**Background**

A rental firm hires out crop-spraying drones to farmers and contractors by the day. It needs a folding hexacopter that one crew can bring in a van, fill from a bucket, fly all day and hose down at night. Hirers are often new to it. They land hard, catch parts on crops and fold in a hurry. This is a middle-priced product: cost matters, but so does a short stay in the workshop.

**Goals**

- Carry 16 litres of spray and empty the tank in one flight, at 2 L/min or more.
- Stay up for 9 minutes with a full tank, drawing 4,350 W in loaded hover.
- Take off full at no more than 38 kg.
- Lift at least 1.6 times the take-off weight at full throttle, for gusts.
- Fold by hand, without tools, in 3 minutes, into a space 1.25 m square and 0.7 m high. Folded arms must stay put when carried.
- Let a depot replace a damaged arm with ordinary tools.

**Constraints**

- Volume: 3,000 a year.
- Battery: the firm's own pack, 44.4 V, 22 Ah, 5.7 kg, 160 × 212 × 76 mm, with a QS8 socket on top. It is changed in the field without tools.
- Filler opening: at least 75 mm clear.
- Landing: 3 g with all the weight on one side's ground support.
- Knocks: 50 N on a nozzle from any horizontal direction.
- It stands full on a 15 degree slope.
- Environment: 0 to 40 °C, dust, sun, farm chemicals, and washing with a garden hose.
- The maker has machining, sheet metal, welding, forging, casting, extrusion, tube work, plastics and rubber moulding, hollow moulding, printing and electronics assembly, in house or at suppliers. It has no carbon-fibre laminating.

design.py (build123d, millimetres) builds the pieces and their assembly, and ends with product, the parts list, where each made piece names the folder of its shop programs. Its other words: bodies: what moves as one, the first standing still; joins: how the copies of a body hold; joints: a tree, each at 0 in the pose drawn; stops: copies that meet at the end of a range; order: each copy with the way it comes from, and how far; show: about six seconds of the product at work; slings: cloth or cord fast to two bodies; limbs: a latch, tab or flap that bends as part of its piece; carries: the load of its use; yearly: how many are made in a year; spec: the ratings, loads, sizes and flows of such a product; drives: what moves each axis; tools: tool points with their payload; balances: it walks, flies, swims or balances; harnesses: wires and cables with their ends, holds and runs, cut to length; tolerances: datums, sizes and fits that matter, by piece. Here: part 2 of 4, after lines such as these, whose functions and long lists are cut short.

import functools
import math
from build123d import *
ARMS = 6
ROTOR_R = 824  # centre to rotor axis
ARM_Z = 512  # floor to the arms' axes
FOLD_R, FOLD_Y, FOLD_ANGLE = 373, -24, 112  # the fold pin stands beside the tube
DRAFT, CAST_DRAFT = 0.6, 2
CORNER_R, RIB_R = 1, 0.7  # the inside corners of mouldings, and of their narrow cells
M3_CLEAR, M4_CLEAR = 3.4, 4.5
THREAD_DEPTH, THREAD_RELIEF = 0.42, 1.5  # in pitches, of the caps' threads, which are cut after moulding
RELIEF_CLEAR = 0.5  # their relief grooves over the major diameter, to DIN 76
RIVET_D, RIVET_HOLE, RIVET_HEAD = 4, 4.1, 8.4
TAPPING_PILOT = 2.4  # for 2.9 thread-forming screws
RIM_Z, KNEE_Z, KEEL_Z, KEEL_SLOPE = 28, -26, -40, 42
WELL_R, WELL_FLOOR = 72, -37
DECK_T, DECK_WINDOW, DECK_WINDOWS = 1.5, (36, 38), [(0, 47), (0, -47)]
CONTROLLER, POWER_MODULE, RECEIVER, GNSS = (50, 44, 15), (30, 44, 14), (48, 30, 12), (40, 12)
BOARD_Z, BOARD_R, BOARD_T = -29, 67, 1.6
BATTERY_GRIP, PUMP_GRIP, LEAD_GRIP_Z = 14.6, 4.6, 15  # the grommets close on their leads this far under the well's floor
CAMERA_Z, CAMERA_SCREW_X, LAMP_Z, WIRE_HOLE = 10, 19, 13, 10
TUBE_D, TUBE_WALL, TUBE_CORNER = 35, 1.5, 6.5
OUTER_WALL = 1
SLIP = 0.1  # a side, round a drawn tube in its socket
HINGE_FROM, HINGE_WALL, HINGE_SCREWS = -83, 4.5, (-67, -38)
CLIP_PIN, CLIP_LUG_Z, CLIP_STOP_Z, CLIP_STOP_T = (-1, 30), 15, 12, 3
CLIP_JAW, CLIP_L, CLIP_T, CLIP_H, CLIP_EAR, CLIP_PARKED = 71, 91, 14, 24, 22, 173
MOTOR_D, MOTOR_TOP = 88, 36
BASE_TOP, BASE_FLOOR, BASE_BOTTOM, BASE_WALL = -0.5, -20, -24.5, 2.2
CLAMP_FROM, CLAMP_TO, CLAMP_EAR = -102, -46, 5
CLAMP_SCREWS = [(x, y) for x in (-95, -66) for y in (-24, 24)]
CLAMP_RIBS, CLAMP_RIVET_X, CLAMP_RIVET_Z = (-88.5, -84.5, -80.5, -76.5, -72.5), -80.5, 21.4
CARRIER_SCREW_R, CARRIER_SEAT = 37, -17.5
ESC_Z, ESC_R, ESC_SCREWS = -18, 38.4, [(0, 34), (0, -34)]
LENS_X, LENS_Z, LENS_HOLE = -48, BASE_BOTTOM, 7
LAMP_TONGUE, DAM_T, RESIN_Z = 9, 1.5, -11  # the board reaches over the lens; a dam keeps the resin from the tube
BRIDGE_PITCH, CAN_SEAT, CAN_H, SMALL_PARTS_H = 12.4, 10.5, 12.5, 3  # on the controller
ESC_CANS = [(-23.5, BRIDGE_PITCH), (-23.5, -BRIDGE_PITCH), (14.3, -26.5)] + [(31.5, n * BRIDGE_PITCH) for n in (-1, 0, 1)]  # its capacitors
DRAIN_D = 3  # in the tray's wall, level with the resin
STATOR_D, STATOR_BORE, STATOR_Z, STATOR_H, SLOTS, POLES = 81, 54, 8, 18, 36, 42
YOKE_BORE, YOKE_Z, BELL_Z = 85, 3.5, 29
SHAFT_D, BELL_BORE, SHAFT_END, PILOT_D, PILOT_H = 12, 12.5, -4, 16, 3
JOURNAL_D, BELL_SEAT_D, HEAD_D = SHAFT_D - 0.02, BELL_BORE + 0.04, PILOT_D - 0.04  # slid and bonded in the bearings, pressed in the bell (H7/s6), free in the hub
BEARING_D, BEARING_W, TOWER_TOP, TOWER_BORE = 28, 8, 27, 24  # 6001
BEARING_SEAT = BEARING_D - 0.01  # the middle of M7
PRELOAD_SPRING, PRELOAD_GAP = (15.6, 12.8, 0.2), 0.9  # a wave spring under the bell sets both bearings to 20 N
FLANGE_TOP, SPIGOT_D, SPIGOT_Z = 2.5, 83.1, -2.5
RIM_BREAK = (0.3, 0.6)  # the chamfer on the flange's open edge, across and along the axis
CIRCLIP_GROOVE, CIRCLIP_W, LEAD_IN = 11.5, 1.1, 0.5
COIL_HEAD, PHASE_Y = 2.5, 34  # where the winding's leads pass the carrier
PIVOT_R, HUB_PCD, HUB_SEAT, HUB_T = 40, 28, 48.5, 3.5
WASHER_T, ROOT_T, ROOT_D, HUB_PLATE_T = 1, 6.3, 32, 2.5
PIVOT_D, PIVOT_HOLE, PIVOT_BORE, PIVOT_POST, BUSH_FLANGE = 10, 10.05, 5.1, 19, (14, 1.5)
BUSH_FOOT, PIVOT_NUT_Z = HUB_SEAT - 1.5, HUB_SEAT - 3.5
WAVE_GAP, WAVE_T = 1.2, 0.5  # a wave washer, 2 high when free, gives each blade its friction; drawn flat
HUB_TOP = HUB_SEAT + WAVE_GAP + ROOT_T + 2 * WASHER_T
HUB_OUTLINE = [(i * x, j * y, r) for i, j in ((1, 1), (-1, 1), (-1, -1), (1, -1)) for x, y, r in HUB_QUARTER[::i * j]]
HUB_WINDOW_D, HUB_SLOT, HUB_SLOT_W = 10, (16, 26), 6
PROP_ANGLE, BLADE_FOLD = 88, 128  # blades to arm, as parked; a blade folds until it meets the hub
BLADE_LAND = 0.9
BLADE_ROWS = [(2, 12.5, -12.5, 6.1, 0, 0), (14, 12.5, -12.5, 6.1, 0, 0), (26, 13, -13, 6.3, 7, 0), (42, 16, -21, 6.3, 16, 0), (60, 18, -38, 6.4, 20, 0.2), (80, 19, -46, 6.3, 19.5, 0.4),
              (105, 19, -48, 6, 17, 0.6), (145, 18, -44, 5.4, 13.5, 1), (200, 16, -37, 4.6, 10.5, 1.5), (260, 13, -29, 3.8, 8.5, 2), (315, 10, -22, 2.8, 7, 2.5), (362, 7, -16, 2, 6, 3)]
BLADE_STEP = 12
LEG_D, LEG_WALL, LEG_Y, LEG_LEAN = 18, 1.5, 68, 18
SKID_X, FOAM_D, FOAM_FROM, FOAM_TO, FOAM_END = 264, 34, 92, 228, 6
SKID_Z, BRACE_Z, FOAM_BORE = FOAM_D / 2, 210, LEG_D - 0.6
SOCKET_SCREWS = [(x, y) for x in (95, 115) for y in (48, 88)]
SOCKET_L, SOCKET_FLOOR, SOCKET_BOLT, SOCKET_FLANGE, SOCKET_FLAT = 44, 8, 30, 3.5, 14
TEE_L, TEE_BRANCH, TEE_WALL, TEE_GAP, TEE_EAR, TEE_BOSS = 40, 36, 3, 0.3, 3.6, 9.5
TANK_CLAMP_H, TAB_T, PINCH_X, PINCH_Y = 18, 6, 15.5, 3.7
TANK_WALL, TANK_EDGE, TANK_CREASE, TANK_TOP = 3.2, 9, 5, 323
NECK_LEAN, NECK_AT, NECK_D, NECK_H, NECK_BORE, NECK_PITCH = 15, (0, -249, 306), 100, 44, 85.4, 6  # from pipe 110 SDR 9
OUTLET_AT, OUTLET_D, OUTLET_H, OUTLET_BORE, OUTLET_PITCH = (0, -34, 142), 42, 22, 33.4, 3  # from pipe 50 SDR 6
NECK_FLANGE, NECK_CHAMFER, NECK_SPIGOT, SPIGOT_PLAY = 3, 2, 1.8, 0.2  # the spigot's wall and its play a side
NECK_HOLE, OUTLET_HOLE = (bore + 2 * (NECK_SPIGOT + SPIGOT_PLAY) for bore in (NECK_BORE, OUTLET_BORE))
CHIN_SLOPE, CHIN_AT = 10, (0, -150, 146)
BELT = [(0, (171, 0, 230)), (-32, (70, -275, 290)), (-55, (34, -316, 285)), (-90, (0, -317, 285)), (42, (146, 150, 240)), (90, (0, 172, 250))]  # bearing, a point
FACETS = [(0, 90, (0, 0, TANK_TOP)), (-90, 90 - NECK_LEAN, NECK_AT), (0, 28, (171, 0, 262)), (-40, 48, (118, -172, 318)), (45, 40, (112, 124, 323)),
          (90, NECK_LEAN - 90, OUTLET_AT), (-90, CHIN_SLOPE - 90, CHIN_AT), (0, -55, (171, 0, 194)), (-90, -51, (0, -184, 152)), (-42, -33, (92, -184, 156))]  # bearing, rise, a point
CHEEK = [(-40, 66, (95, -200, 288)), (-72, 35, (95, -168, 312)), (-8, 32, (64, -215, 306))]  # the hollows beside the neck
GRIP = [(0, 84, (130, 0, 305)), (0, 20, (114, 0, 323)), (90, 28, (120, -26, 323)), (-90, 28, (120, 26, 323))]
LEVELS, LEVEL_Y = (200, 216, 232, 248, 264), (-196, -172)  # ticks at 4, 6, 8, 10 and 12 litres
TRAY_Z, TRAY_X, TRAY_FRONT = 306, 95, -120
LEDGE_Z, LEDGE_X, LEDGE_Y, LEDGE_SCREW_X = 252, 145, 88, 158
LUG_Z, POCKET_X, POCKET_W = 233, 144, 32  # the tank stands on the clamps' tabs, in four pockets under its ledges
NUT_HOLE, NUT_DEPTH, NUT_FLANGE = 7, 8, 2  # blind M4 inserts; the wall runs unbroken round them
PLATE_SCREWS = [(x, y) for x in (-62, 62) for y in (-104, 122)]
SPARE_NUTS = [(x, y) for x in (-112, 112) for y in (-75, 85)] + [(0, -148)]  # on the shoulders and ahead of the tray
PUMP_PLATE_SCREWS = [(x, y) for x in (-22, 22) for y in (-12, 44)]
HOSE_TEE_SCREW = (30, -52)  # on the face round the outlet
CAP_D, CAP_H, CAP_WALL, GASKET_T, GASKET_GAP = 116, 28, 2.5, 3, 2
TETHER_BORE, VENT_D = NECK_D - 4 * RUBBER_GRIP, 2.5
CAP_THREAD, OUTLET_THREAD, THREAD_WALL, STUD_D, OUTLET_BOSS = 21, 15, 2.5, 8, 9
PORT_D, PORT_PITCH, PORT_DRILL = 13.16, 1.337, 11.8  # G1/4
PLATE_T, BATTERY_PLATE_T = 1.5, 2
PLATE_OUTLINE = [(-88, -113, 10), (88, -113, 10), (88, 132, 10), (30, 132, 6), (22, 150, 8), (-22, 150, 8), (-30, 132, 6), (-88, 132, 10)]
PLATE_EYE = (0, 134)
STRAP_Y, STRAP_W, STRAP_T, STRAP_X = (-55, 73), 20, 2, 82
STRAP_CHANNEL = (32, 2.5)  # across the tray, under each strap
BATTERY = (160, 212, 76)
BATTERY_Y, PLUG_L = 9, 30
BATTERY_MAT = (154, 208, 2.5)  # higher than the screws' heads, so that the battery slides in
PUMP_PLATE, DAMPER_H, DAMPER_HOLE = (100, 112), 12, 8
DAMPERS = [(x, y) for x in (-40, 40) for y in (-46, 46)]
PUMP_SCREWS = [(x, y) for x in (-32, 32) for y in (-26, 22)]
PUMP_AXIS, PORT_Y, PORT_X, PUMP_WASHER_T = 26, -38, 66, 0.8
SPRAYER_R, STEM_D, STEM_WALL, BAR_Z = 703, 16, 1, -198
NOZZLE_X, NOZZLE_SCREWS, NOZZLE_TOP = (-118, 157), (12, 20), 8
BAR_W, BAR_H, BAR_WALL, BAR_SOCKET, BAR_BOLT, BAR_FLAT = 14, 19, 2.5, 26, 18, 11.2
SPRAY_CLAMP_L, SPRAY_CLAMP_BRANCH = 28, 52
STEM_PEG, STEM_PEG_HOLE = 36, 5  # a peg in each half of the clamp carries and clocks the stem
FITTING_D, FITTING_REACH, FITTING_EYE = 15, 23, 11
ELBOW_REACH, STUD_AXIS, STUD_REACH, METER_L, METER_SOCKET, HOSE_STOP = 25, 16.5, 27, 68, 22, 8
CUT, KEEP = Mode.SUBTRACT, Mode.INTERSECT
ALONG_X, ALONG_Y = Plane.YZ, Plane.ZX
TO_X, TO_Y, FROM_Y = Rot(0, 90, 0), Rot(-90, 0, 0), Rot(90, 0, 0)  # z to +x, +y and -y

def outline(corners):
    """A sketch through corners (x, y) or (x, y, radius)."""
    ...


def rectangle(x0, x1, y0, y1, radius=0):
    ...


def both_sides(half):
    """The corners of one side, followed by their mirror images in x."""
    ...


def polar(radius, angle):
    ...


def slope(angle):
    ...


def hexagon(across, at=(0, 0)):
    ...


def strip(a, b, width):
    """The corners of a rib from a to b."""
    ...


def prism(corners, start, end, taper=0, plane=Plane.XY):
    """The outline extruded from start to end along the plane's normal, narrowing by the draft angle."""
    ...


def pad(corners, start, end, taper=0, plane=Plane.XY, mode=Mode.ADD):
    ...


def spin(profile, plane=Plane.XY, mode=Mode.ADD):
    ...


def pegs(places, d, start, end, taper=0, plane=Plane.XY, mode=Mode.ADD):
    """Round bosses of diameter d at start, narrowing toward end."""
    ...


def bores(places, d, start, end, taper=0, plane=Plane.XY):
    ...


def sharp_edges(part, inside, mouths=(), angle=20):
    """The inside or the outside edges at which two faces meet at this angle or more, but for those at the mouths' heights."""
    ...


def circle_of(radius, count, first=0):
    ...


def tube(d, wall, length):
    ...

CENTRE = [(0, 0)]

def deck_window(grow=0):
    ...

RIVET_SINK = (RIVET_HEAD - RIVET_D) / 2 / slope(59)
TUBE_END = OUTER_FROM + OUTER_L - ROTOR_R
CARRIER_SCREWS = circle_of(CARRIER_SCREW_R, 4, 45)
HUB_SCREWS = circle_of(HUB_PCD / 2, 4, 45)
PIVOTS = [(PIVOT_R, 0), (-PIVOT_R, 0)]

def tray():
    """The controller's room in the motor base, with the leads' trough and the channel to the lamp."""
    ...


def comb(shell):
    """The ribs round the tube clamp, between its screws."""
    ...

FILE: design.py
def make_motor_base(drilled=True):
    """A finned tray for the controller, with the lower half of the tube clamp."""
    r, shell = MOTOR_D / 2, TUBE_D / 2 + 2.8
    with BuildPart() as saddle:
        pegs(CENTRE, 2 * shell, CLAMP_FROM - 1, -30, plane=ALONG_X)
        comb(shell)
        pad(rectangle(CLAMP_FROM, -30, -30, 30), BASE_TOP, LENS_Z, CAST_DRAFT, mode=KEEP)
    with BuildPart() as weir:  # the leads' way over the dam
        pegs(CENTRE, TUBE_D - 2 * TUBE_WALL, TUBE_END, -34, plane=ALONG_X)
        split(bisect_by=Plane.XY.offset(RESIN_Z + 1))
    with BuildPart() as base:
        spin([(0, BASE_TOP), (r, BASE_TOP), (r - 0.6, BASE_BOTTOM, 2), (0, BASE_BOTTOM)])
        for y in range(-24, 25, 6):  # grooves between the cooling fins
            reach = 35 if abs(y) < 15 else 29 if abs(y) < 20 else 19
            pad(rectangle(-min(reach, 28), reach, y - 1.9, y + 1.9), BASE_BOTTOM, BASE_FLOOR - 2, 8, mode=CUT)
        add(saddle.part)
        pad(rectangle(CLAMP_FROM + 1, CLAMP_TO - 13, -28.5, 28.5, 4), BASE_TOP, -CLAMP_EAR, CAST_DRAFT)
        pegs(CLAMP_SCREWS, 8.6, BASE_TOP - 1, BASE_TOP - 7, 3)
        pad(rectangle(LENS_X - 7, -34, -8.5, 8.5, 3), -16, LENS_Z, 5)  # the lamp's housing
        add([tray(), weir.part], mode=CUT)
        bores(CENTRE, TUBE_D, CLAMP_FROM - 1, TUBE_END, plane=ALONG_X)
        pegs([(CLAMP_RIVET_X, 0)], RIVET_D, -TUBE_D / 2 - 0.2, 1.5 * OUTER_WALL - TUBE_D / 2, CAST_DRAFT)  # keys the base to the tube
        bores([(LENS_X, 0)], LENS_HOLE, BASE_BOTTOM, BASE_FLOOR)
        bores(CARRIER_SCREWS, 3.2, SPIGOT_Z, SPIGOT_Z - 7, CAST_DRAFT)
        bores(CARRIER_SCREWS, 6, CARRIER_SEAT, BASE_BOTTOM, -3)
        if drilled:
            bores(CARRIER_SCREWS, M3_CLEAR, BASE_BOTTOM, 0)
            bores(CLAMP_SCREWS + ESC_SCREWS, 3, BASE_BOTTOM, 0)
            bores([(0, RESIN_Z + DRAIN_D / 2)], DRAIN_D, r - 4, r, plane=ALONG_X)
    return base.part


def make_clamp_cap():
    shell = TUBE_D / 2 + 2.5
    with BuildPart() as apron:  # roofs the leads' trough, up to the motor's rim
        pad(rectangle(CLAMP_TO - 15, -38, -shell - 0.3, shell + 0.3), -BASE_TOP, FLANGE_TOP, CAST_DRAFT)
        bores(CENTRE, MOTOR_D + 0.4, -BASE_TOP, FLANGE_TOP, -CAST_DRAFT)
    with BuildPart() as cap:
        spin([(0, CLAMP_FROM - 1), (shell, CLAMP_FROM - 1), (shell, TUBE_END + 2), (shell - 6, CLAMP_TO), (0, CLAMP_TO + 1)], ALONG_X)
        for x in (CLAMP_FROM + 3, CLAMP_TO - 16):  # stiffening ribs
            spin([(10, x - 1.5), (shell + 1.2, x - 0.8), (shell + 1.2, x + 0.8), (10, x + 1.5)], ALONG_X)
        comb(shell)
        pegs([(CLAMP_RIVET_X, 0)], RIVET_HEAD + 0.6, CLAMP_RIVET_Z, 15, -CAST_DRAFT)
        pad(rectangle(CLAMP_FROM, -30, -30, 30), -BASE_TOP, CLAMP_RIVET_Z, CAST_DRAFT, mode=KEEP)
        pad(rectangle(CLAMP_FROM + 1, CLAMP_TO - 13, -28.5, 28.5, 4), -BASE_TOP, CLAMP_EAR, CAST_DRAFT)
        add(apron.part)
        spin([(0, CLAMP_FROM - 1), (TUBE_D / 2, CLAMP_FROM - 1), (TUBE_D / 2, TUBE_END + 1), (shell - 7, CLAMP_TO - 2.5), (0, CLAMP_TO - 1.5)], ALONG_X, CUT)
        bores(CLAMP_SCREWS, M3_CLEAR, CLAMP_EAR, 0, -CAST_DRAFT)
        bores([(CLAMP_RIVET_X, 0)], RIVET_HOLE, CLAMP_RIVET_Z, 15, -CAST_DRAFT)
    return cap.part


def make_lamp_lens():
    """Its collar reaches up to the board, round the lamp, and keeps the resin out."""
    r, collar = LENS_HOLE / 2 - 0.05, ESC_Z - LENS_Z
    with BuildPart() as lens:
        spin([(0, -5.5), (5.6, -5.5, 4.5), (6, 0), (r, 0), (r - 0.06, collar), (2.4, collar), (2.2, -3, 1), (0, -3)])
    return lens.part


def esc_outline():
    """Notched for the carrier's screws, with a tongue that carries the lamp."""
    eighth = [(ESC_R, 14), (32, 24), (26.5, 18.5)]
    quarter = eighth + [(y, x) for x, y in eighth[::-1]]
    half = both_sides(quarter) + [(-ESC_R, LAMP_TONGUE / 2), (LENS_X - 3.7, LAMP_TONGUE / 2)]
    return half + [(x, -y) for x, y in half[::-1]]


def make_speed_controller():
    with BuildPart() as board:
        pad(esc_outline(), 0, BOARD_T)
        bores(ESC_SCREWS, 3.2, 0, BOARD_T)
    return board.part


def make_potting():
    """Resin, poured over the controller and its solder joints."""
    top, can = ESC_Z + BOARD_T, CAN_SEAT / 2 + 0.5
    with BuildPart() as resin:
        add(tray())
        split(bisect_by=Plane.XY.offset(RESIN_Z), keep=Keep.BOTTOM)
        pad(esc_outline(), ESC_Z, top + SMALL_PARTS_H, mode=CUT)  # what runs between the small parts is left out
        for x, y in ESC_CANS:
            pad(rectangle(x - can, x + can, y - can, y + can), top, top + CAN_H, mode=CUT)
        add(Pos(0, 0, BASE_FLOOR) * make_thermal_pad(), mode=CUT)
        bores([(LENS_X, 0)], LENS_HOLE, BASE_FLOOR, ESC_Z)
    return resin.part


def make_stator_carrier(stock=0):
    """With stock: as cast, before its seats are turned."""
    r, seat, race = MOTOR_D / 2, STATOR_BORE / 2, BEARING_SEAT / 2
    lean = 0.6 if stock else 0
    low, high = BASE_TOP + BEARING_W, TOWER_TOP - BEARING_W
    with BuildPart() as carrier:
        spin([(race - stock, BASE_TOP), (SPIGOT_D / 2 - 7.5, BASE_TOP), (SPIGOT_D / 2 - 7.2, SPIGOT_Z), (SPIGOT_D / 2 + stock, SPIGOT_Z), (SPIGOT_D / 2 + stock, BASE_TOP - stock), (r + stock, BASE_TOP - stock), (r + stock, FLANGE_TOP),
              (seat + 1.7, FLANGE_TOP), (seat + 1.5, STATOR_Z + stock), (seat + stock + lean, STATOR_Z + stock), (seat + stock, STATOR_Z + STATOR_H), (seat - 2, STATOR_Z + STATOR_H), (seat - 2.8, FLANGE_TOP, 1),
              (race + 3, FLANGE_TOP, 1), (race + 2.2, TOWER_TOP), (race - stock, TOWER_TOP), (race - stock - lean / 2, high + stock), (TOWER_BORE / 2 - stock, high + stock),
              (TOWER_BORE / 2 - stock - lean, low - stock), (race - stock - lean / 2, low - stock)])
        if not stock:
            for radius, z in ((race, BASE_TOP), (race, TOWER_TOP), (seat, STATOR_Z + STATOR_H)):
                chamfer([e for e in carrier.edges().filter_by(GeomType.CIRCLE) if abs(e.radius - radius) < 0.01 and abs(e.arc_center.Z - z) < 0.01], LEAD_IN)
            spin([(r, FLANGE_TOP - RIM_BREAK[1]), (r, FLANGE_TOP), (r - RIM_BREAK[0], FLANGE_TOP)], mode=CUT)
        with PolarLocations(0, 6):
            pad(strip((race + 1.5, 0), (seat - 1.5, 0), 1.5), high, FLANGE_TOP - 1, -1.5)
        pad(rectangle(-8, 8, PHASE_Y - 3.5, PHASE_Y + 3.5, 3), FLANGE_TOP, SPIGOT_Z, -3, mode=CUT)
        if not stock:
            bores(CARRIER_SCREWS, 3, SPIGOT_Z, FLANGE_TOP)
    return carrier.part


def make_rotor_bell(stock=0):
    """With stock: as cast, before its spigot and bore are turned."""
    r, spigot, boss = MOTOR_D / 2, YOKE_BORE / 2 - 0.02 + stock, TOWER_TOP + PRELOAD_GAP - stock
    with BuildPart() as bell:
        spin([(0, MOTOR_TOP), (r - 2.5, MOTOR_TOP), (r - 0.2, MOTOR_TOP - 1.5), (r, BELL_Z - stock), (spigot, BELL_Z - stock), (spigot, TOWER_TOP - 0.5), (r - 3.4, TOWER_TOP - 0.5), (r - 3.8, MOTOR_TOP - 2.5, 1),
              (9.5, MOTOR_TOP - 2.5, 1), (8.4, boss), (0, boss)])
        with PolarLocations(0, 8):  # ribs that also fan the winding
            pad(strip((8, 0), (r - 3, 0), 1.6), BELL_Z + 1.5, MOTOR_TOP - 2, -3)
        pegs(HUB_SCREWS, 6.5, BELL_Z, MOTOR_TOP - 2, -3)
        if stock:
            bores(CENTRE, BELL_BORE - 1, boss, MOTOR_TOP, 3)
        else:
            bores(CENTRE, BELL_BORE, boss, MOTOR_TOP)
            bores(HUB_SCREWS, 3, BELL_Z, MOTOR_TOP)
    return bell.part


def make_motor_shaft():
    r, tight, head = JOURNAL_D / 2, BELL_SEAT_D / 2, MOTOR_TOP + PILOT_H
    with BuildPart() as shaft:
        spin([(0, SHAFT_END), (r - LEAD_IN, SHAFT_END), (r, SHAFT_END + LEAD_IN), (r, TOWER_TOP + LEAD_IN), (tight, TOWER_TOP + 2 * LEAD_IN), (tight, MOTOR_TOP),
              (HEAD_D / 2, MOTOR_TOP), (HEAD_D / 2, head), (0, head)])
        spin(rectangle(CIRCLIP_GROOVE / 2, r + 1, BASE_TOP - CIRCLIP_W, BASE_TOP), mode=CUT)  # DIN 471
    return shaft.part


def make_prop_hub(drilled=True):
    with BuildPart() as hub:
        pad(HUB_OUTLINE, MOTOR_TOP, MOTOR_TOP + HUB_T, CAST_DRAFT)
        pegs(PIVOTS, PIVOT_POST, HUB_SEAT, MOTOR_TOP + 1, -CAST_DRAFT)
        pegs(HUB_SCREWS, 7, HUB_TOP, MOTOR_TOP + 1, -CAST_DRAFT)
        with PolarLocations(0, 2):
            pad(strip((PILOT_D / 2 + 3, 0), (PIVOT_R, 0), 3.5), HUB_SEAT - 1, MOTOR_TOP + 1, -3)
            pad(hexagon(8.1, PIVOTS[0]), PIVOT_NUT_Z, MOTOR_TOP, -1.5, mode=CUT)  # holds the lock nut
        bores(CENTRE, PILOT_D - 1, MOTOR_TOP, HUB_SEAT, CAST_DRAFT)
        bores(PIVOTS, PIVOT_HOLE, BUSH_FOOT, HUB_SEAT)
        bores(PIVOTS, 5.3, PIVOT_NUT_Z, BUSH_FOOT)
        if drilled:
            bores(HUB_SCREWS, M3_CLEAR, MOTOR_TOP, HUB_TOP)
            bores(CENTRE, PILOT_D, MOTOR_TOP, HUB_SEAT)
    return hub.part


def make_pivot_bush():
    """z = 0 is the flange's underside."""
    (flange, thick), foot = BUSH_FLANGE, BUSH_FOOT - HUB_TOP - HUB_PLATE_T
    with BuildPart() as bush:
        spin([(0, foot), (PIVOT_D / 2 - 0.2, foot), (PIVOT_D / 2, foot + 0.2), (PIVOT_D / 2, 0), (flange / 2, 0), (flange / 2, thick), (0, thick)])
        bores(CENTRE, PIVOT_BORE, foot, thick)
    return bush.part


def make_hub_plate():
    with BuildPart() as plate:
        pad(HUB_OUTLINE, 0, HUB_PLATE_T)
        bores(PIVOTS, PIVOT_HOLE, 0, HUB_PLATE_T)
        bores(HUB_SCREWS, M3_CLEAR, 0, HUB_PLATE_T)
        bores(CENTRE, HUB_WINDOW_D, 0, HUB_PLATE_T)
        with BuildSketch(), PolarLocations(sum(HUB_SLOT) / 2, 2):
            SlotCenterToCenter(HUB_SLOT[1] - HUB_SLOT[0], HUB_SLOT_W)
        extrude(amount=HUB_PLATE_T, mode=CUT)
    return plate.part


def camber_line(u, lead, trail, angle, rise):
    """y and z at the share u of the chord."""
    y = lead + (trail - lead) * u
    return y, rise + y * slope(angle) + 0.16 * (lead - trail) * u * (1 - u) * min(angle / 6, 1)


def blade_section(span, lead, trail, thick, angle, rise, hand):
    """A cambered aerofoil, which fills out to an oval in the neck, with a land at each edge, on which the mould parts."""
    def point(u, side):
        y, z = camber_line(u, lead, trail, angle, rise)
        return span, hand * y, z + side * (BLADE_LAND / 2 + (thick - BLADE_LAND) / 2 * math.sin(math.pi * u ** 0.7) ** min(0.6 + span / 150, 1))

    chord = [k / 8 for k in range(9)]
    back, face = ([Vector(point(u, side)) for u in chord] for side in (1, -1))
    return Face(Wire([Edge.make_spline(back, parameters=chord), Edge.make_line(back[-1], face[-1]), Edge.make_spline(face[::-1], parameters=chord), Edge.make_line(face[0], back[0])]))


def blade_stations():
    """The rows at even steps, each size on a smooth curve through its given values."""
    rates = [[(v - u) / (b[0] - a[0]) for u, v in zip(a, b)] for a, b in zip(BLADE_ROWS, BLADE_ROWS[1:])]
    slopes = [rates[0], *([2 * p * q / (p + q) if p * q > 0 else 0 for p, q in zip(a, b)] for a, b in zip(rates, rates[1:])), rates[-1]]
    stations = []
    for span in range(BLADE_ROWS[0][0], BLADE_ROWS[-1][0] + 1, BLADE_STEP):
        k = max(i for i, row in enumerate(BLADE_ROWS[:-1]) if row[0] <= span)
        h = BLADE_ROWS[k + 1][0] - BLADE_ROWS[k][0]
        t = (span - BLADE_ROWS[k][0]) / h
        stations.append([(1 + 2 * t) * (1 - t) ** 2 * a + t * (1 - t) ** 2 * h * p + t * t * (3 - 2 * t) * b + t * t * (t - 1) * h * q
                         for a, b, p, q in zip(BLADE_ROWS[k], BLADE_ROWS[k + 1], slopes[k], slopes[k + 1])])
    return stations


def blade(hand):
    """Along x from its pivot; hand 1 turns anticlockwise seen from above."""
    with BuildPart() as piece:
        loft([blade_section(*row, hand) for row in blade_stations()])
        spin([(0, -ROOT_T / 2), (ROOT_D / 2 - 0.06, -ROOT_T / 2), (ROOT_D / 2, 0), (ROOT_D / 2 - 0.06, ROOT_T / 2), (0, ROOT_T / 2)], Plane.XY.rotated((0, 0, 180)))
        bores(CENTRE, PIVOT_D + 0.2, -ROOT_T, ROOT_T)
    return piece.part


def make_blade_ccw():
    return blade(1)


def make_blade_cw():  # every other rotor turns the other way
    return blade(-1)


# ---------------------------------------------------------------- landing gear
def up_leg(z):
    """How far a height lies along a leg from the skid's axis."""
    return (z - SKID_Z) / math.cos(math.radians(LEG_LEAN))


LEG_FROM = LEG_D / 2 + 1
LEG_L = round(up_leg(ARM_Z + KNEE_Z) - SOCKET_FLOOR - LEG_FROM)
SOCKET_FACE = Plane.XY.rotated((0, LEG_LEAN, 0))  # level, in a leg's own frame
SOCKET_X = SKID_X - (ARM_Z + KNEE_Z - SKID_Z) * slope(LEG_LEAN)
FLANGE_HOLES = [(x - SOCKET_X, y - LEG_Y) for x, y in SOCKET_SCREWS]
CLAMP_AT = up_leg(BRACE_Z) + TEE_L / 2 + TEE_GAP  # the brace's tee backs a tank clamp from below
TAB_HOLE = (LEDGE_SCREW_X - SKID_X + CLAMP_AT * math.sin(math.radians(LEG_LEAN)), 0)
TAB_Z = LUG_Z - NUT_FLANGE - TAB_T - SKID_Z - CLAMP_AT * math.cos(math.radians(LEG_LEAN))


def make_leg():
    with BuildPart() as leg:
        add(tube(LEG_D, LEG_WALL, LEG_L))
        bores([(LEG_L - SOCKET_BOLT + SOCKET_FLOOR, 0)], 4.1, -LEG_D, LEG_D, plane=ALONG_Y)
    return leg.part


def make_skid():
    return tube(LEG_D, LEG_WALL, 2 * (FOAM_TO - FOAM_END))


def make_brace():
    return tube(LEG_D, LEG_WALL, 2 * (LEG_Y - LEG_FROM))


def make_leg_socket(drilled=True):
    """z runs up the leg, from the middle of the face that meets the body."""
    r = LEG_D / 2 + 3.2
    with BuildPart() as flange:
        pad(rectangle(-22, 10, -27, 27, 6), 12, -12, 1)
        pad(rectangle(-40, 40, -40, 40), 0, -SOCKET_FLANGE, plane=SOCKET_FACE, mode=KEEP)
    with BuildPart() as socket:
        pegs(CENTRE, 2 * r, -SOCKET_L, 8, -DRAFT)
        pad(rectangle(-4.5, 4.5, -SOCKET_FLAT, SOCKET_FLAT), -SOCKET_BOLT, 8, -DRAFT)  # seats for the cross bolt
        pad(rectangle(-4.5, 4.5, -SOCKET_FLAT, SOCKET_FLAT), -SOCKET_BOLT, -SOCKET_BOLT - 6, DRAFT)
        pad(rectangle(-19, -10, -1, 1), -16, 8, -1)
        split(bisect_by=SOCKET_FACE, keep=Keep.BOTTOM)
        add(flange.part)
        bores(CENTRE, LEG_D + 2 * SLIP, -SOCKET_FLOOR, -SOCKET_L, -0.5)
        bores(CENTRE, LEG_D - 2, -SOCKET_FLOOR, 8, -1)
        if drilled:
            bores(FLANGE_HOLES, M4_CLEAR, 1, -SOCKET_FLANGE - 1, plane=SOCKET_FACE)
            bores([(-SOCKET_BOLT, 0)], 4.1, -LEG_D, LEG_D, plane=ALONG_Y)
    return socket.part


def tee_screws(through, branch):
    return [(branch / 2 + 7, through / 2 + 7.2)]


def tee_half(through, length, branch, reach, screws, web):
    """Half of a split tee: one tube passes along x, the other leaves along y. Its screws go into the other half's bosses."""
    bosses = [(-x, y) for x, y in screws]
    with BuildPart() as half:
        pegs(CENTRE, through + 2 * TEE_WALL, -length, length, plane=ALONG_X)
        pad(rectangle(-length / 2, length / 2, -reach, reach), TEE_GAP, through, 1, mode=KEEP)
        with BuildPart():
            pegs(CENTRE, branch + 2 * TEE_WALL - 0.4, 0, reach + 1, plane=ALONG_Y)
            pad(rectangle(-length, length, -reach, reach), TEE_GAP, through, 1, mode=KEEP)
        pad(web, TEE_GAP, TEE_EAR, 2)
        pegs(bosses, 6.4, TEE_EAR - 1, TEE_BOSS, 1)
        bores(CENTRE, through, -length, length, plane=ALONG_X)
        spin([(0, 0), (branch / 2 - 1.5, 0), (branch / 2 - 1.5, through / 2 + 1), (branch / 2, through / 2 + 1), (branch / 2, reach + 1), (0, reach + 1)], ALONG_Y, CUT)
        bores(screws, M3_CLEAR, 0, TEE_EAR)
        bores(bosses, TAPPING_PILOT + 0.1, TEE_BOSS, 0, DRAFT)
    return half.part


LEG_TEE_SCREWS = tee_screws(LEG_D, LEG_D)
SPRAY_CLAMP_SCREWS = tee_screws(TUBE_D, STEM_D) + [(7, -TUBE_D / 2 - 7.2)]


def make_tee_half():
    return tee_half(LEG_D, TEE_L, LEG_D, TEE_BRANCH, LEG_TEE_SCREWS, both_sides([(19.9, 5), (19.9, 20.5, 4), (8, 30)]))


def make_skid_sleeve():
    r, bore, length = FOAM_D / 2, FOAM_BORE / 2, FOAM_TO - FOAM_FROM
    with BuildPart() as sleeve:
        spin([(bore, 0), (r, 0, 3), (r, length, 3), (0, length), (0, length - FOAM_END), (bore, length - FOAM_END)])
    return sleeve.part


def make_tank_clamp(drilled=True):
    """A slit collar with a level, ribbed tab that carries the tank; z runs up the leg."""
    top, tip, knee = TAB_Z + TAB_T, TAB_HOLE[0] - 7, TAB_HOLE[0] + 14.5
    with BuildPart() as pockets:  # under the tab, and between the gussets
        for way in (1, -1):
            pad(rectangle(-29, -21.5, way * 1.5, way * 8, 1), -20, 20, 1)
        split(bisect_by=SOCKET_FACE.offset(top - 3.5), keep=Keep.BOTTOM)
        for way in (1, -1):
            pad(rectangle(-19, 0, way * 1.5, way * 8), 20, 3.5, 1)
        bores(CENTRE, LEG_D + 5, 0, 20)
    with BuildPart() as tab:
        pad([(-2, -12), (-2, 12), (-26, 12), (tip, 9, 6), (tip, -9, 6), (-26, -12)], 0, TANK_CLAMP_H, DRAFT)
        pad([(TAB_Z, -60), (top, -60), (top, knee, 6), (20, knee + 3), (20, 10), (TAB_Z, 10)], -20, 20, plane=Plane(SOCKET_FACE.location * ALONG_Y.location), mode=KEEP)
        add(pockets.part, mode=CUT)
    with BuildPart() as clamp:
        pegs(CENTRE, LEG_D + 6.4, 0, TANK_CLAMP_H, 1)
        pad(rectangle(8, PINCH_X + 4.5, -PINCH_Y, PINCH_Y, 1), 0, TANK_CLAMP_H, DRAFT)
        add(tab.part)
        bores(CENTRE, LEG_D - 0.2, -5, TANK_CLAMP_H, DRAFT)
        pad(rectangle(0, 30, -0.8, 0.8), 0, TANK_CLAMP_H, -DRAFT, mode=CUT)
        if drilled:
            bores(CENTRE, LEG_D, -5, TANK_CLAMP_H)
            bores([(TANK_CLAMP_H / 2, PINCH_X)], M3_CLEAR, -10, 10, plane=ALONG_Y)
            bores([TAB_HOLE], M4_CLEAR, TAB_Z - 1, TAB_Z + TAB_T + 1, plane=SOCKET_FACE)
    return clamp.part


# ---------------------------------------------------------------- tank
NECK = Plane(Location(NECK_AT, (NECK_LEAN, 0, 0)))  # z: out of the filler
OUTLET = Plane(Location(OUTLET_AT, (NECK_LEAN + 180, 0, 0)))  # z: out of the sump
CHIN = Plane(Location(CHIN_AT, (-CHIN_SLOPE, 180, 0)))  # z: toward the pump; y: aft
LEDGE_SCREWS = [(i * LEDGE_SCREW_X, j * LEG_Y) for i in (1, -1) for j in (-1, 1)]
TANK_NUTS = ([Pos(x, y, LUG_Z) * Rot(180, 0, 0) for x, y in LEDGE_SCREWS] + [Pos(x, y, TRAY_Z) for x, y in PLATE_SCREWS]
             + [CHIN.location * Pos(x, y) for x, y in PUMP_PLATE_SCREWS] + [OUTLET.location * Pos(*HOSE_TEE_SCREW)] + [Pos(x, y, TANK_TOP) for x, y in SPARE_NUTS])


def faceted(faces, radius, grow):
    """The block within these faces (a point, the outward normal), its edges rounded, grown all round."""
    with BuildPart() as block:
        Box(1000, 1000, 1000)
        for point, normal in faces:
            split(bisect_by=Plane(point, z_dir=normal).offset(-radius), keep=Keep.BOTTOM)
        offset(amount=radius + grow, kind=Kind.ARC)
    return block.part


def facing(bearing, rise):
    return Vector(*polar(math.cos(math.radians(rise)), bearing), math.sin(math.radians(rise)))


def mirrored(faces):
    return faces + [((-p[0], p[1], p[2]), Vector(-n.X, n.Y, n.Z)) for p, n in faces if n.X > 0.01]


def creases(part):
    """The edges at which two faces meet at an angle."""
    normals = {}
    for face in part.faces():
        for edge in face.edges():
            normals.setdefault(edge, []).append(face.normal_at(edge @ 0.5))
    return [edge for edge, sides in normals.items() if sides[0].dot(sides[-1]) < 0.99]


@functools.cache
def tank_form(wall):
    """The tank's outside, or its inside one wall further in, before its openings are cut."""
    shell = [(p, facing(b, r)) for b, r, p in FACETS] + [(p, facing(b, 0).rotate(Axis.X, NECK_LEAN)) for b, p in BELT]
    tray = [((0, 0, TRAY_Z), facing(0, -90)), ((TRAY_X, 0, TRAY_Z), facing(0, -12)), ((0, TRAY_FRONT, TRAY_Z), facing(-90, -22))]
    ledge = [((0, 0, LEDGE_Z), facing(0, -90)), ((LEDGE_X, 0, LEDGE_Z), facing(180, -15))] + [((LEDGE_X, way * LEDGE_Y, LEDGE_Z), facing(way * 115, -20 if way < 0 else -5)) for way in (1, -1)]
    pockets = [[((0, 0, LUG_Z), facing(0, 90)), ((POCKET_X, 0, LUG_Z), facing(180, 4)), ((POCKET_X, y - POCKET_W / 2, LUG_Z), facing(-100, 0)),
                ((POCKET_X, y + POCKET_W / 2, LUG_Z), facing(100, NECK_LEAN + 4))] for y in (-LEG_Y, LEG_Y)]
    with BuildPart() as form:
        add(faceted(mirrored(shell), TANK_EDGE, -wall))
        add(faceted(mirrored(tray), 4, wall), mode=CUT)
        for faces in (ledge, *pockets, *([(p, -facing(b, r)) for b, r, p in hollow] for hollow in (CHEEK, GRIP))):
            recess = faceted(faces, 5, wall)
            add([recess, recess.mirror(Plane.YZ)], mode=CUT)
        fillet(creases(form.part), TANK_CREASE - wall)
        wide, deep = STRAP_CHANNEL
        for y in STRAP_Y:
            sides = [((0, y + way * wide / 2, TRAY_Z), facing(way * 90, -55)) for way in (1, -1)] + [((STRAP_X + 6, 0, TRAY_Z), facing(0, -55))]
            add(faceted(mirrored(sides) + [((0, 0, TRAY_Z - deep), facing(0, -90)), ((0, 0, TRAY_Z + 1), facing(0, 90))], 1, wall), mode=CUT)
        with Locations(*TANK_NUTS):  # a pin in the mould for each insert
            spin([(0, -NUT_DEPTH - wall), (NUT_HOLE / 2 + wall, -NUT_DEPTH - wall, 0.5 + wall), (NUT_HOLE / 2 + wall, 1), (0, 1)], mode=CUT)
        if not wall:
            ticks = [prism(rectangle(0, 200, *LEVEL_Y), z - 0.8, z + 0.8) - faceted(mirrored(shell), TANK_EDGE, -0.3) for z in LEVELS]
            add(ticks, mode=CUT)
    return form.part


def make_tank():
    with BuildPart() as tank:
        add(tank_form(0))
        add(tank_form(TANK_WALL), mode=CUT)
        bores(CENTRE, NECK_HOLE, -5, 1, plane=NECK)
        bores(CENTRE, OUTLET_HOLE, -5, 1, plane=OUTLET)
    return tank.part


def neck(d, bore, height):
    """Located in the tank's opening by its spigot, and spin-welded on its flange."""
    r, spigot = d / 2, bore / 2 + NECK_SPIGOT
    with BuildPart() as piece:
        spin([(bore / 2, -NECK_FLANGE), (spigot, -NECK_FLANGE), (spigot, 0), (r + NECK_FLANGE, 0), (r + NECK_FLANGE, NECK_FLANGE), (r, NECK_FLANGE),
              (r, height - NECK_CHAMFER), (r - NECK_CHAMFER, height), (bore / 2, height)])
    return piece.part


def make_filler_neck():
    return neck(NECK_D, NECK_BORE, NECK_H)


def make_outlet_neck():
    return neck(OUTLET_D, OUTLET_BORE, OUTLET_H)


def make_filler_cap(threaded=True):
    """z = 0 is the face that presses the gasket."""
    r, crest, low = CAP_D / 2, NECK_D / 2 - THREAD_DEPTH * NECK_PITCH, CAP_WALL - CAP_H
    with BuildPart() as cap:
        spin([(0, 0), (crest - 0.1, 0), (crest + 0.15, -CAP_THREAD), (NECK_D / 2 + THREAD_WALL - 0.3, -CAP_THREAD), (NECK_D / 2 + THREAD_WALL, 0), (r - 3.2, 0), (r - 2.5, low), (r, low),
              (r - 0.5, CAP_WALL, 2), (r - 9, CAP_WALL), (r - 9.5, CAP_WALL + 1), (r - 11, CAP_WALL + 1), (r - 11.5, CAP_WALL), (STUD_D / 2, CAP_WALL), (STUD_D / 2 - 0.1, CAP_WALL + 6), (0, CAP_WALL + 6)])
        with PolarLocations(0, 3, 90):
            pad(strip((17, 0), (r - 5, 0), 2.4), CAP_WALL - 1, CAP_WALL + 3, 3)
        with PolarLocations(0, 12):  # finger scallops
            bores([(r + 19, 0)], 40, low + 8, CAP_WALL + 1, -2)
        bores(CENTRE, 4, 0, CAP_WALL + 4, 1)
        bores(CENTRE, VENT_D, 0, CAP_WALL + 6)
        if threaded:
            bores(CENTRE, NECK_D, 0, -CAP_THREAD)
            bores(CENTRE, NECK_D + RELIEF_CLEAR, 0, -THREAD_RELIEF * NECK_PITCH)
    return cap.part


def make_cap_tether():
    """A ring round the neck and a strap to an eye on the cap's stud; the cap's frame."""
    low, top, out = CAP_WALL - CAP_H - 1, CAP_WALL + 1.2, -CAP_D / 2 - 9
    with BuildPart() as tether:
        spin(rectangle(TETHER_BORE / 2, NECK_D / 2 + 2.5, low - 10, low))
        pad([(-NECK_D / 2 - 1, low - 2), (out, low - 2, 7), (out, top + 2, 7), (-8, top + 2), (-8, top), (out + 2, top, 5), (out + 2, low, 5), (-NECK_D / 2 - 1, low)], -6, 6, plane=ALONG_X)
        spin(rectangle(STUD_D / 2 + 0.2, 14, top, top + 2))
    return tether.part


def make_outlet_cap(threaded=True):
    """z = 0 is the face that presses the gasket; G1/4 port."""
    r, crest, pilot = OUTLET_D / 2 + THREAD_WALL, OUTLET_D / 2 - THREAD_DEPTH * OUTLET_PITCH, PORT_DRILL / 2 - 0.1
    with BuildPart() as cap:
        spin([(pilot - 0.15, 0), (crest - 0.1, 0), (crest + 0.1, -OUTLET_THREAD), (r, -OUTLET_THREAD), (r - 0.3, 3, 1.5), (9.4, 3), (9.3, OUTLET_BOSS), (pilot, OUTLET_BOSS)])
        pegs(circle_of(r - 0.4, 16), 2.4, -OUTLET_THREAD, 0, 1)
        if threaded:
            bores(CENTRE, OUTLET_D, 0, -OUTLET_THREAD)
            bores(CENTRE, OUTLET_D + RELIEF_CLEAR, 0, -THREAD_RELIEF * OUTLET_PITCH)
            bores(CENTRE, PORT_D, 0, OUTLET_BOSS)
    return cap.part


def make_filler_gasket():  # closed-cell EPDM sponge, which a hand squeezes by a third
    return tube(NECK_D - 1, (NECK_D - 1 - NECK_BORE) / 2, GASKET_T)

def make_outlet_gasket():
    return tube(OUTLET_D - 1, (OUTLET_D - 1 - OUTLET_BORE) / 2, GASKET_T)


def make_battery_plate():
    with BuildPart() as plate:
        with BuildSketch():
            add(outline(PLATE_OUTLINE))
            for way in (1, -1):
                with Locations(*[(way * 38, y) for y in range(-72, 100, 19)]):
                    SlotOverall(56, 6, rotation=way * 35, mode=CUT)
                with Locations(*[(way * x, y) for x in (STRAP_X - 9, STRAP_X - 1) for y in (*STRAP_Y, BATTERY_Y)]):
                    SlotOverall(32, 4, rotation=90, mode=CUT)
            with Locations(*[(0, y) for y in (*STRAP_Y, BATTERY_Y)]):
                SlotOverall(36, 4, rotation=90, mode=CUT)
        extrude(amount=BATTERY_PLATE_T)
        bores(PLATE_SCREWS, M4_CLEAR, 0, BATTERY_PLATE_T)
        with Locations(PLATE_EYE):
            bores(CENTRE, 12, 0, BATTERY_PLATE_T)
            bores(circle_of(12, 4, 45), M3_CLEAR, 0, BATTERY_PLATE_T)
    return plate.part


def make_pump_plate():
    """One above the dampers, on the tank, and one below them, on the pump."""
    with BuildPart() as plate:
        with BuildSketch():
            RectangleRounded(*PUMP_PLATE, 8)
            SlotOverall(76, 24, rotation=90, mode=CUT)
        extrude(amount=PLATE_T)
        bores(PUMP_PLATE_SCREWS + PUMP_SCREWS, M4_CLEAR, 0, PLATE_T)
        bores(DAMPERS, DAMPER_HOLE, 0, PLATE_T)
    return plate.part


# ---------------------------------------------------------------- sprayers
STEM_L = -BAR_Z - TUBE_D / 2 - 1
BAR_SCREWS = [(x - math.copysign(s, x), 0) for x in NOZZLE_X for s in NOZZLE_SCREWS]


def make_sprayer_clamp():
    web = both_sides([(13, -29, 3), (13, 18.5), (19, 20.5, 2), (19, 29, 3), (7, 42)])
    with BuildPart() as half:
        add(tee_half(TUBE_D, SPRAY_CLAMP_L, STEM_D, SPRAY_CLAMP_BRANCH, SPRAY_CLAMP_SCREWS, web))
        pegs([(0, STEM_PEG)], STEM_PEG_HOLE - 0.2, STEM_D / 2 + 0.5, STEM_D / 2 - 2 * STEM_WALL)
    return half.part


def make_sprayer_stem():
    with BuildPart() as stem:
        add(tube(STEM_D, STEM_WALL, STEM_L))
        bores([(BAR_BOLT, 0)], 4.1, -STEM_D, STEM_D, plane=ALONG_Y)
        bores([(-BAR_Z - STEM_PEG, 0)], STEM_PEG_HOLE, -STEM_D, STEM_D, plane=ALONG_Y)
    return stem.part


def make_sprayer_bar(drilled=True):
    """A channel, open below, with the stem's socket on top; z = 0 is its top."""
    ends = [(x, 0) for x in NOZZLE_X]
    with BuildPart() as channel:
        pad(strip(*ends, BAR_W - 2 * BAR_WALL), -BAR_H, -BAR_WALL, 1)
        pegs(ends, 15, -BAR_H, -BAR_WALL, 1)
        pegs(CENTRE, STEM_D + 1, -BAR_H, -BAR_WALL, 1)
        fillet(channel.edges().group_by(Axis.Z)[-1], RIB_R)
    with BuildPart() as bar:
        pad(strip(*ends, BAR_W), -BAR_H, 0, 1)
        pegs(ends, 20, -BAR_H, 0, 1)
        pegs(CENTRE, STEM_D + 6, -BAR_H, BAR_SOCKET, DRAFT)
        pad(rectangle(-4, 4, -BAR_FLAT, BAR_FLAT), BAR_BOLT, -BAR_H, -DRAFT)  # seats for the cross bolt
        pad(rectangle(-4, 4, -BAR_FLAT, BAR_FLAT), BAR_BOLT, BAR_BOLT + 5, DRAFT)
        with BuildPart():  # gussets
            pad(strip((-32, 0), (32, 0), 2.6), -1, BAR_SOCKET, 1)
            spin([(0, -1), (31, -1), (8, BAR_SOCKET - 6), (0, BAR_SOCKET - 6)], mode=KEEP)
        fillet([edge for edge in sharp_edges(bar.part, True) if abs((edge @ 0.5).Y) < BAR_W / 2 + CORNER_R], CORNER_R)
        add(channel.part, mode=CUT)
        bores(CENTRE, STEM_D + 2 * SLIP, 0, BAR_SOCKET, -0.5)
        bores(ends, 12.4, -BAR_WALL, 0)
        bores(BAR_SCREWS, M3_CLEAR, -BAR_WALL, 0)
        if drilled:
            bores([(BAR_BOLT, 0)], 4.1, -STEM_D, STEM_D, plane=ALONG_Y)
    return bar.part


# ---------------------------------------------------------------- bought parts
def shank(d, length):
    return [(0, -length), (0.38 * d, -length), (d / 2, 0.12 * d - length), (d / 2, 0)]


def make_cap_screw(d, length):
    """ISO 4762."""
    head, key = {3: (5.5, 2.5), 4: (7, 3), 5: (8.5, 4)}[d]
    with BuildPart() as screw:
        spin(shank(d, length) + [(head / 2, 0), (head / 2, 0.9 * d), (0.45 * head, d), (0, d)])
        pad(hexagon(key), d, 0.45 * d, mode=CUT)
    return screw.part


def make_button_screw(d, length):
    """ISO 7380."""
    with BuildPart() as screw:
        spin(shank(d, length) + [(0.95 * d, 0), (0.95 * d, 0.1 * d), (0.75 * d, 0.38 * d), (0.42 * d, 0.55 * d), (0, 0.55 * d)])
        pad(hexagon(d / 2 + 0.5), 0.55 * d, 0.22 * d, mode=CUT)
    return screw.part


def make_tapping_screw(length=9.5):
    with BuildPart() as screw:
        spin([(0, -length), (0.3, -length), (1.45, 2.3 - length), (1.45, 0), (2.75, 0), (2.75, 1.4), (1.8, 2.4), (0, 2.4)])
        with PolarLocations(0, 2, angular_range=180):
            pad(rectangle(-1.4, 1.4, -0.35, 0.35), 2.4, 1.1, mode=CUT)
    return screw.part


def make_blind_rivet(grip, sunk=False):
    """As set; ISO 15977, or with a sunk head ISO 15978."""
    r, head = RIVET_D / 2, RIVET_HEAD / 2
    top = [(r, -RIVET_SINK), (head, 0), (head, 0.15), (0, 0.25)] if sunk else [(r, 0), (head, 0), (head, 0.6), (r, 1.7, 3), (0, 1.7)]
    with BuildPart() as rivet:
        spin([(0, -grip - 5.6), (r, -grip - 5.6, 1), (r + 0.9, -grip - 1.2, 1), (r + 0.6, -grip - 0.2), (r, -grip - 0.1), *top])
        bores(CENTRE, 2.4, -0.5, 2)
    return rivet.part


def make_preload_spring():
    """Three waves, at its working height."""
    outside, bore, thick = PRELOAD_SPRING
    wave = lambda d: Edge.make_spline([(*polar(d / 2, a), (PRELOAD_GAP - thick) * math.cos(math.radians(1.5 * a)) ** 2) for a in range(0, 360, 10)], periodic=True)
    with BuildPart() as spring:
        extrude(Face.make_surface_from_curves(wave(bore), wave(outside)), amount=thick, dir=(0, 0, 1))
    return spring.part


def make_lock_nut(d):
    """ISO 10511."""
    across, steel, height = {3: (5.5, 2.4, 4), 4: (7, 3.2, 5), 5: (8, 4.7, 6.2)}[d]
    with BuildPart() as nut:
        pad(hexagon(across), 0, steel)
        pegs(CENTRE, 0.94 * across, steel, height, 15)
        bores(CENTRE, d, 0, height)
    return nut.part


def make_insert(d, length):
    with BuildPart() as insert:
        spin(rectangle(d / 2, d / 2 + 0.5, -length, 0))
    return insert.part


def make_tank_nut():
    """A blind insert, threaded from its flange down."""
    with BuildPart() as nut:
        spin([(0, -NUT_DEPTH), (NUT_HOLE / 2, -NUT_DEPTH, 0.6), (NUT_HOLE / 2, 0), (7, 0), (7, NUT_FLANGE), (2, NUT_FLANGE), (2, 1 - NUT_DEPTH), (0, 1 - NUT_DEPTH)])
    return nut.part


def make_vent_valve():
    """A duckbill on a barbed stem. In the filler cap it lets air in and no liquid out; under the well it lets dew out and no spray in."""
    with BuildPart() as valve:
        spin([(1.2, 5), (1.8, 5), (2.15, 3.5), (2.15, 0), (4.5, 0), (4.5, -1.5), (3.2, -1.5), (2, -9), (1.2, -9)])
    return valve.part


def make_tether_washer():
    return tube(STUD_D + 5.8, 3, 1)


def make_deck_edging():
    """A U-section strip that lines a window of the deck."""
    with BuildPart() as edging:
        pad(deck_window(1.5), -0.8, DECK_T + 0.8)
        pad(deck_window(2), 0, DECK_T, mode=CUT)
        pad(deck_window(), 0, DECK_T)
        pad(deck_window(-0.8), -0.8, DECK_T + 0.8, mode=CUT)
    return edging.part


def make_grommet(hole, grips):  # its slit and the sealing insert between the wires are not drawn
    """Laid round the lead and pushed in by its tapered lip; z = 0 is the panel's upper face. Its tail closes on a lead of that diameter."""
    r, panel = hole / 2, KEEL_Z - WELL_FLOOR
    tail = [(r, panel - 2), (grips / 2 + 2.5, 3 - LEAD_GRIP_Z), (grips / 2 + 2.5, -LEAD_GRIP_Z - 3), (grips / 2, -LEAD_GRIP_Z - 3), (grips / 2, 4 - LEAD_GRIP_Z)]
    with BuildPart() as grommet:
        spin([(r - 2.5, 2, 0.4), (r - 0.3, 2), (r + 1.2, 0.4), (r + 1.2, 0), (r, 0), (r, panel), (r + 2.5, panel, 0.8), (r + 2.5, panel - 2, 0.8), *tail, (r - 2.5, panel - 1, 0.4)])
    return grommet.part


def make_bearing_inner():
    return tube(17.1, (17.1 - SHAFT_D) / 2, BEARING_W)


def make_bearing_outer():
    with BuildPart() as ring:
        spin([(11.5, 0), (BEARING_D / 2, 0), (BEARING_D / 2, BEARING_W), (11.5, BEARING_W), (11.5, BEARING_W - 0.3), (8.6, BEARING_W - 0.3), (8.6, 0.3), (11.5, 0.3)])
    return ring.part


def make_circlip():
    """DIN 471, 12 x 1."""
    with BuildPart() as clip:
        pegs([(-0.4, 0)], 15, 0, 1)
        pegs([(7, 2.4), (7, -2.4)], 3.6, 0, 1)
        bores(CENTRE, CIRCLIP_GROOVE, 0, 1)
        bores([(7.2, 2.4), (7.2, -2.4)], 1.7, 0, 1)
        pad(rectangle(0, 12, -0.8, 0.8), 0, 1, mode=CUT)
    return clip.part


def make_stator():
    with BuildPart() as stator:
        spin(rectangle(STATOR_BORE / 2 + 0.02, 30, STATOR_Z, STATOR_Z + STATOR_H))
        with PolarLocations(0, SLOTS):
            pad([(29, -1.2), (39, -1.2), (39, -2.7), (STATOR_D / 2 - 0.1, -2.7), (STATOR_D / 2 - 0.1, 2.7), (39, 2.7), (39, 1.2), (29, 1.2)], STATOR_Z, STATOR_Z + STATOR_H)
            pad(rectangle(30.5, 38.5, -2.4, 2.4), STATOR_Z - COIL_HEAD, STATOR_Z + STATOR_H + COIL_HEAD)  # coils
    return stator.part


def make_magnet_ring():
    with BuildPart() as ring:
        spin(rectangle(YOKE_BORE / 2, MOTOR_D / 2, YOKE_Z, BELL_Z))
        chamfer(ring.edges().filter_by(GeomType.CIRCLE).group_by(SortBy.RADIUS)[-1], 0.6)
        with PolarLocations(0, POLES):
            pad(rectangle(STATOR_D / 2 + 0.4, YOKE_BORE / 2 + 0.2, -2.5, 2.5), STATOR_Z, STATOR_Z + STATOR_H)
    return ring.part


def make_block(length, width, height, radius=3):
    with BuildPart() as block:
        pad(rectangle(-length / 2, length / 2, -width / 2, width / 2, radius), 0, height)
    return block.part


def make_thermal_pad():
    return make_block(40, 40, ESC_Z - BASE_FLOOR)


def make_module(size, sockets=()):
    """A cased unit with sockets (x, which side in y, pins) at half its height."""
    with BuildPart() as unit:
        add(make_block(*size))
        chamfer(unit.edges().group_by(Axis.Z)[-1], 1.2)
        for x, side, pins in sockets:
            with Locations((x, side * size[1] / 2, size[2] / 2)):
                Box(1.25 * pins + 1.6, 7, 4.6, mode=CUT)
    return unit.part


def make_gnss():
    with BuildPart() as unit:
        spin([(0, 0), (GNSS[0] / 2, 0), (GNSS[0] / 2, GNSS[1], 4), (0, GNSS[1])])
    return unit.part


def make_camera():
    """A lens between two lamps; z looks forward."""
    screws = [(x, 0) for x in (-CAMERA_SCREW_X, CAMERA_SCREW_X)]
    with BuildPart() as camera:
        pad(rectangle(-46, 46, -13, 13, 11), 0, 24)
        fillet(camera.edges().group_by(Axis.Z)[-1], 4)
        pegs(CENTRE, 17, 24, 27)
        bores(CENTRE, 12, 27, 25, 40)
        bores([(-33, 0), (33, 0)], 15, 24, 22, 40)
        bores(screws, M3_CLEAR, 0, 24)
        bores(screws, 6.2, 4, 24)
    return camera.part


def make_tail_lamp():
    with BuildPart() as lamp:
        pad(both_sides([(8, -11, 3), (14, 11, 3)]), 0, 6, 15)
        for y in range(-6, 7, 3):  # the ribs of its lens
            pad(rectangle(-7.5 - y / 4, 7.5 + y / 4, y - 0.9, y + 0.9), 6, 6.6, 35)
        pegs(CENTRE, WIRE_HOLE - 0.3, 0, -3)
    return lamp.part


def make_battery():
    """Two bricks of six cells in one wrap, with the socket on top."""
    wide, long, high = BATTERY
    with BuildPart() as battery:
        pad(rectangle(0, high, -wide / 2, wide / 2, 5), -long / 2, long / 2, plane=ALONG_Y)
        fillet(battery.edges().group_by(Axis.Y)[0] + battery.edges().group_by(Axis.Y)[-1], 3)
        pad(rectangle(-19, 19, long / 2 - 24, long / 2 - 4, 3), high, high + 20)
        bores([(high + 11, x) for x in (-8, 8)], 8, long / 2 - 24, long / 2 - 10, plane=ALONG_Y)
    return battery.part


def make_battery_plug():
    with BuildPart() as plug:
        add(make_block(15, 34, PLUG_L, 5))
        pegs([(0, -8), (0, 8)], 8, 0, -12)
    return plug.part


def make_battery_strap():
    """Round the battery and under its plate; z = 0 is the plate's underside."""
    x, top = BATTERY[0] / 2, BATTERY_PLATE_T + BATTERY_MAT[2] + BATTERY[2]
    with BuildPart() as strap:
        pad(rectangle(-STRAP_T, top + STRAP_T, -x - STRAP_T, x + STRAP_T, 2), -STRAP_W / 2, STRAP_W / 2, plane=ALONG_Y)
        pad(rectangle(0, top, -x, x), -STRAP_W, STRAP_W, plane=ALONG_Y, mode=CUT)
    return strap.part


def make_damper():
    r, top = DAMPER_HOLE / 2, DAMPER_H + PLATE_T
    with BuildPart() as damper:
        spin([(2, -3), (r + 1.5, -3), (r + 1.5, -PLATE_T), (r, -PLATE_T), (r, 0), (6, 0), (9, DAMPER_H / 2, 7), (6, DAMPER_H), (r, DAMPER_H), (r, top), (r + 1.5, top), (r + 1.5, top + 1.5), (2, top + 1.5)])
    return damper.part


def make_pump():
    """123 x 76 x 52, standing on its feet; the head looks along -y."""
    with BuildPart() as pump:
        pad(rectangle(-38, 38, -32, 28, 5), 0, 6)
        pegs([(PUMP_AXIS, 0)], 50, -8, 61, plane=ALONG_Y)
        pad(rectangle(1, 52, -26, 26, 7), -50, -6, plane=ALONG_Y)
        pad(rectangle(6, 46, -20, 20, 9), -50, -62, 10, ALONG_Y)
        pegs([(PUMP_AXIS + z, x) for z in (-20, 20) for x in (-20, 20)], 6, -50, -53, plane=ALONG_Y)
        pegs([(PORT_Y, PUMP_AXIS)], 17, -38, 38, plane=ALONG_X)
        pegs([(PORT_Y, PUMP_AXIS)], 10, HOSE_STOP - PORT_X, PORT_X - HOSE_STOP, plane=ALONG_X)
        bores([(PORT_Y, PUMP_AXIS)], 6.5, -PORT_X, PORT_X, plane=ALONG_X)
        bores(PUMP_SCREWS, 4, 0, 6)
    return pump.part


def port(d, reach, hose, plane):
    """One push-in socket with its release collar, along the plane's normal."""
    spin([(0, 0), (d / 2, 0), (d / 2, reach - 3), (hose / 2 + 1, reach - 3), (hose / 2 + 1, reach - 1.8), (d / 2 - 0.5, reach - 1.8), (d / 2 - 0.5, reach),
          (hose / 2, reach), (hose / 2, HOSE_STOP), (0, HOSE_STOP)], plane)


def make_union_elbow(second):
    """10 mm along x, the second size along y."""
    with BuildPart() as elbow:
        port(17, ELBOW_REACH, 10, ALONG_X)
        spin([(0, 0), (8.5, 0), (8.5, -10, 2), (0, -10)], ALONG_X)
        port(15, ELBOW_REACH, second, ALONG_Y)
        bores(CENTRE, second, HOSE_STOP, ELBOW_REACH, plane=ALONG_Y)
        bores(CENTRE, 7, -4, 9, plane=ALONG_X)
        bores(CENTRE, 6, 0, 9, plane=ALONG_Y)
    return elbow.part


def make_outlet_elbow():
    """G1/4 stud, 10 mm hose along x."""
    mouth = Plane((0, 0, STUD_AXIS), (0, 1, 0), (1, 0, 0))
    with BuildPart() as elbow:
        pegs(CENTRE, PORT_D, 0, -7)
        pad(hexagon(16), 0, 5.5)
        pegs(CENTRE, 18, 5.5, STUD_AXIS + 9)
        port(17, STUD_REACH, 10, mouth)
        bores(CENTRE, 7, -7, STUD_AXIS + 3.5)
        bores(CENTRE, 6.5, 0, 10, plane=mouth)
    return elbow.part


def make_hose_tee():
    """The run lies along x and the branch along y; two mounting eyes."""
    eyes = [(way * FITTING_EYE, FITTING_EYE) for way in (1, -1)]
    with BuildPart() as tee:
        for plane, d in ((ALONG_X, FITTING_D - 1), (Plane.ZY, FITTING_D - 1), (ALONG_Y, FITTING_D - 1.4)):
            port(d, FITTING_REACH, 8, plane)
        pad(rectangle(-FITTING_EYE, FITTING_EYE, 5, 7.5), -2, 2)
        pegs(eyes, 9, -FITTING_D / 2, FITTING_D / 2)
        bores(eyes, 4.2, -FITTING_D, FITTING_D)
        bores(CENTRE, 6, -9, 9, plane=ALONG_X)
        bores(CENTRE, 5.5, 0, 9, plane=ALONG_Y)
    return tee.part


def make_flow_meter():
    """Along y from the bottom of the elbow's socket, in which its spigot sits."""
    with BuildPart() as meter:
        pegs(CENTRE, 10, 0, 24, plane=ALONG_Y)
        pegs([(4, 36)], 32, -10, 10)
        pegs([(4 + x, 36 + y) for x, y in circle_of(16, 4, 45)], 7, -10, 4)
        port(17, METER_SOCKET, 10, ALONG_Y.offset(METER_L - METER_SOCKET))
        bores(CENTRE, 6.5, 0, METER_L, plane=ALONG_Y)
    return meter.part


def make_nozzle_body():
    """Hangs in the bar's end, its lug along x; the drip valve stands out to the side."""
    valve = Plane((0, 0, -48), (0, 1, 0), (1, 0, 0))
    with BuildPart() as nozzle:
        spin([(0, NOZZLE_TOP), (6, NOZZLE_TOP), (6, -BAR_WALL), (7, -BAR_WALL, RIB_R), (7, -36), (9.5, -38), (9.5, -64), (7.5, -64), (7.5, -76), (0, -76)])
        pad(rectangle(-4, 4, -11, -BAR_WALL, RIB_R), 0, NOZZLE_SCREWS[1] + 4, plane=ALONG_X)
        spin([(0, 0), (8, 0), (8, 14), (11, 14), (11, 27, 2), (0, 27)], valve)
        pegs(circle_of(11, 8), 3, 14, 24, plane=valve)
        bores(CENTRE, 8, NOZZLE_TOP, -6)
        bores(CENTRE, 5, 0, -76)
        bores([(x, 0) for x in NOZZLE_SCREWS], 3, 0, -11)
    return nozzle.part


def make_nozzle_cap():
    with BuildPart() as cap:
        spin([(7.5, -64), (12, -64), (12, -80, 2), (7, -84), (5, -94, 2), (0.6, -94), (0.6, -90), (2.5, -88), (2.5, -76), (7.5, -76)])
        with PolarLocations(0, 2, 90):
            pad(rectangle(10, 16.5, -2, 2, 1), -66, -79)
        pad(rectangle(-6, 6, -0.5, 0.5), -94, -92, mode=CUT)
    return cap.part


# ---------------------------------------------------------------- places
FLIP = Rot(180, 0, 0)
BODY_AT = Pos(0, 0, ARM_Z)
ARM_AT = [BODY_AT * Rot(0, 0, 360 / ARMS * k) for k in range(ARMS)]
FOLD_AT = [arm * Pos(FOLD_R, 0) for arm in ARM_AT]
DRIVE_AT = [arm * Pos(ROTOR_R, 0) for arm in ARM_AT]
PROP_AT = [drive * Rot(0, 0, PROP_ANGLE) for drive in DRIVE_AT]
PIVOT_AT = [prop * Rot(0, 0, turn) * Pos(PIVOT_R, 0, HUB_SEAT) for prop in PROP_AT for turn in (0, 180)]
BLADE_AT = [pivot * Pos(0, 0, WAVE_GAP + WASHER_T + ROOT_T / 2) for pivot in PIVOT_AT]
CLIP_AT = [fold * Pos(*CLIP_PIN) * Rot(0, 0, CLIP_PARKED) * FROM_Y for fold in FOLD_AT]
HINGE_SCREW_AT = [Rot(turn, 0, 0) * Pos(x, 0, TUBE_D / 2 + HINGE_WALL + (0.2 if turn % 180 else 0)) for turn in (0, 90, 180, 270) for x in HINGE_SCREWS]
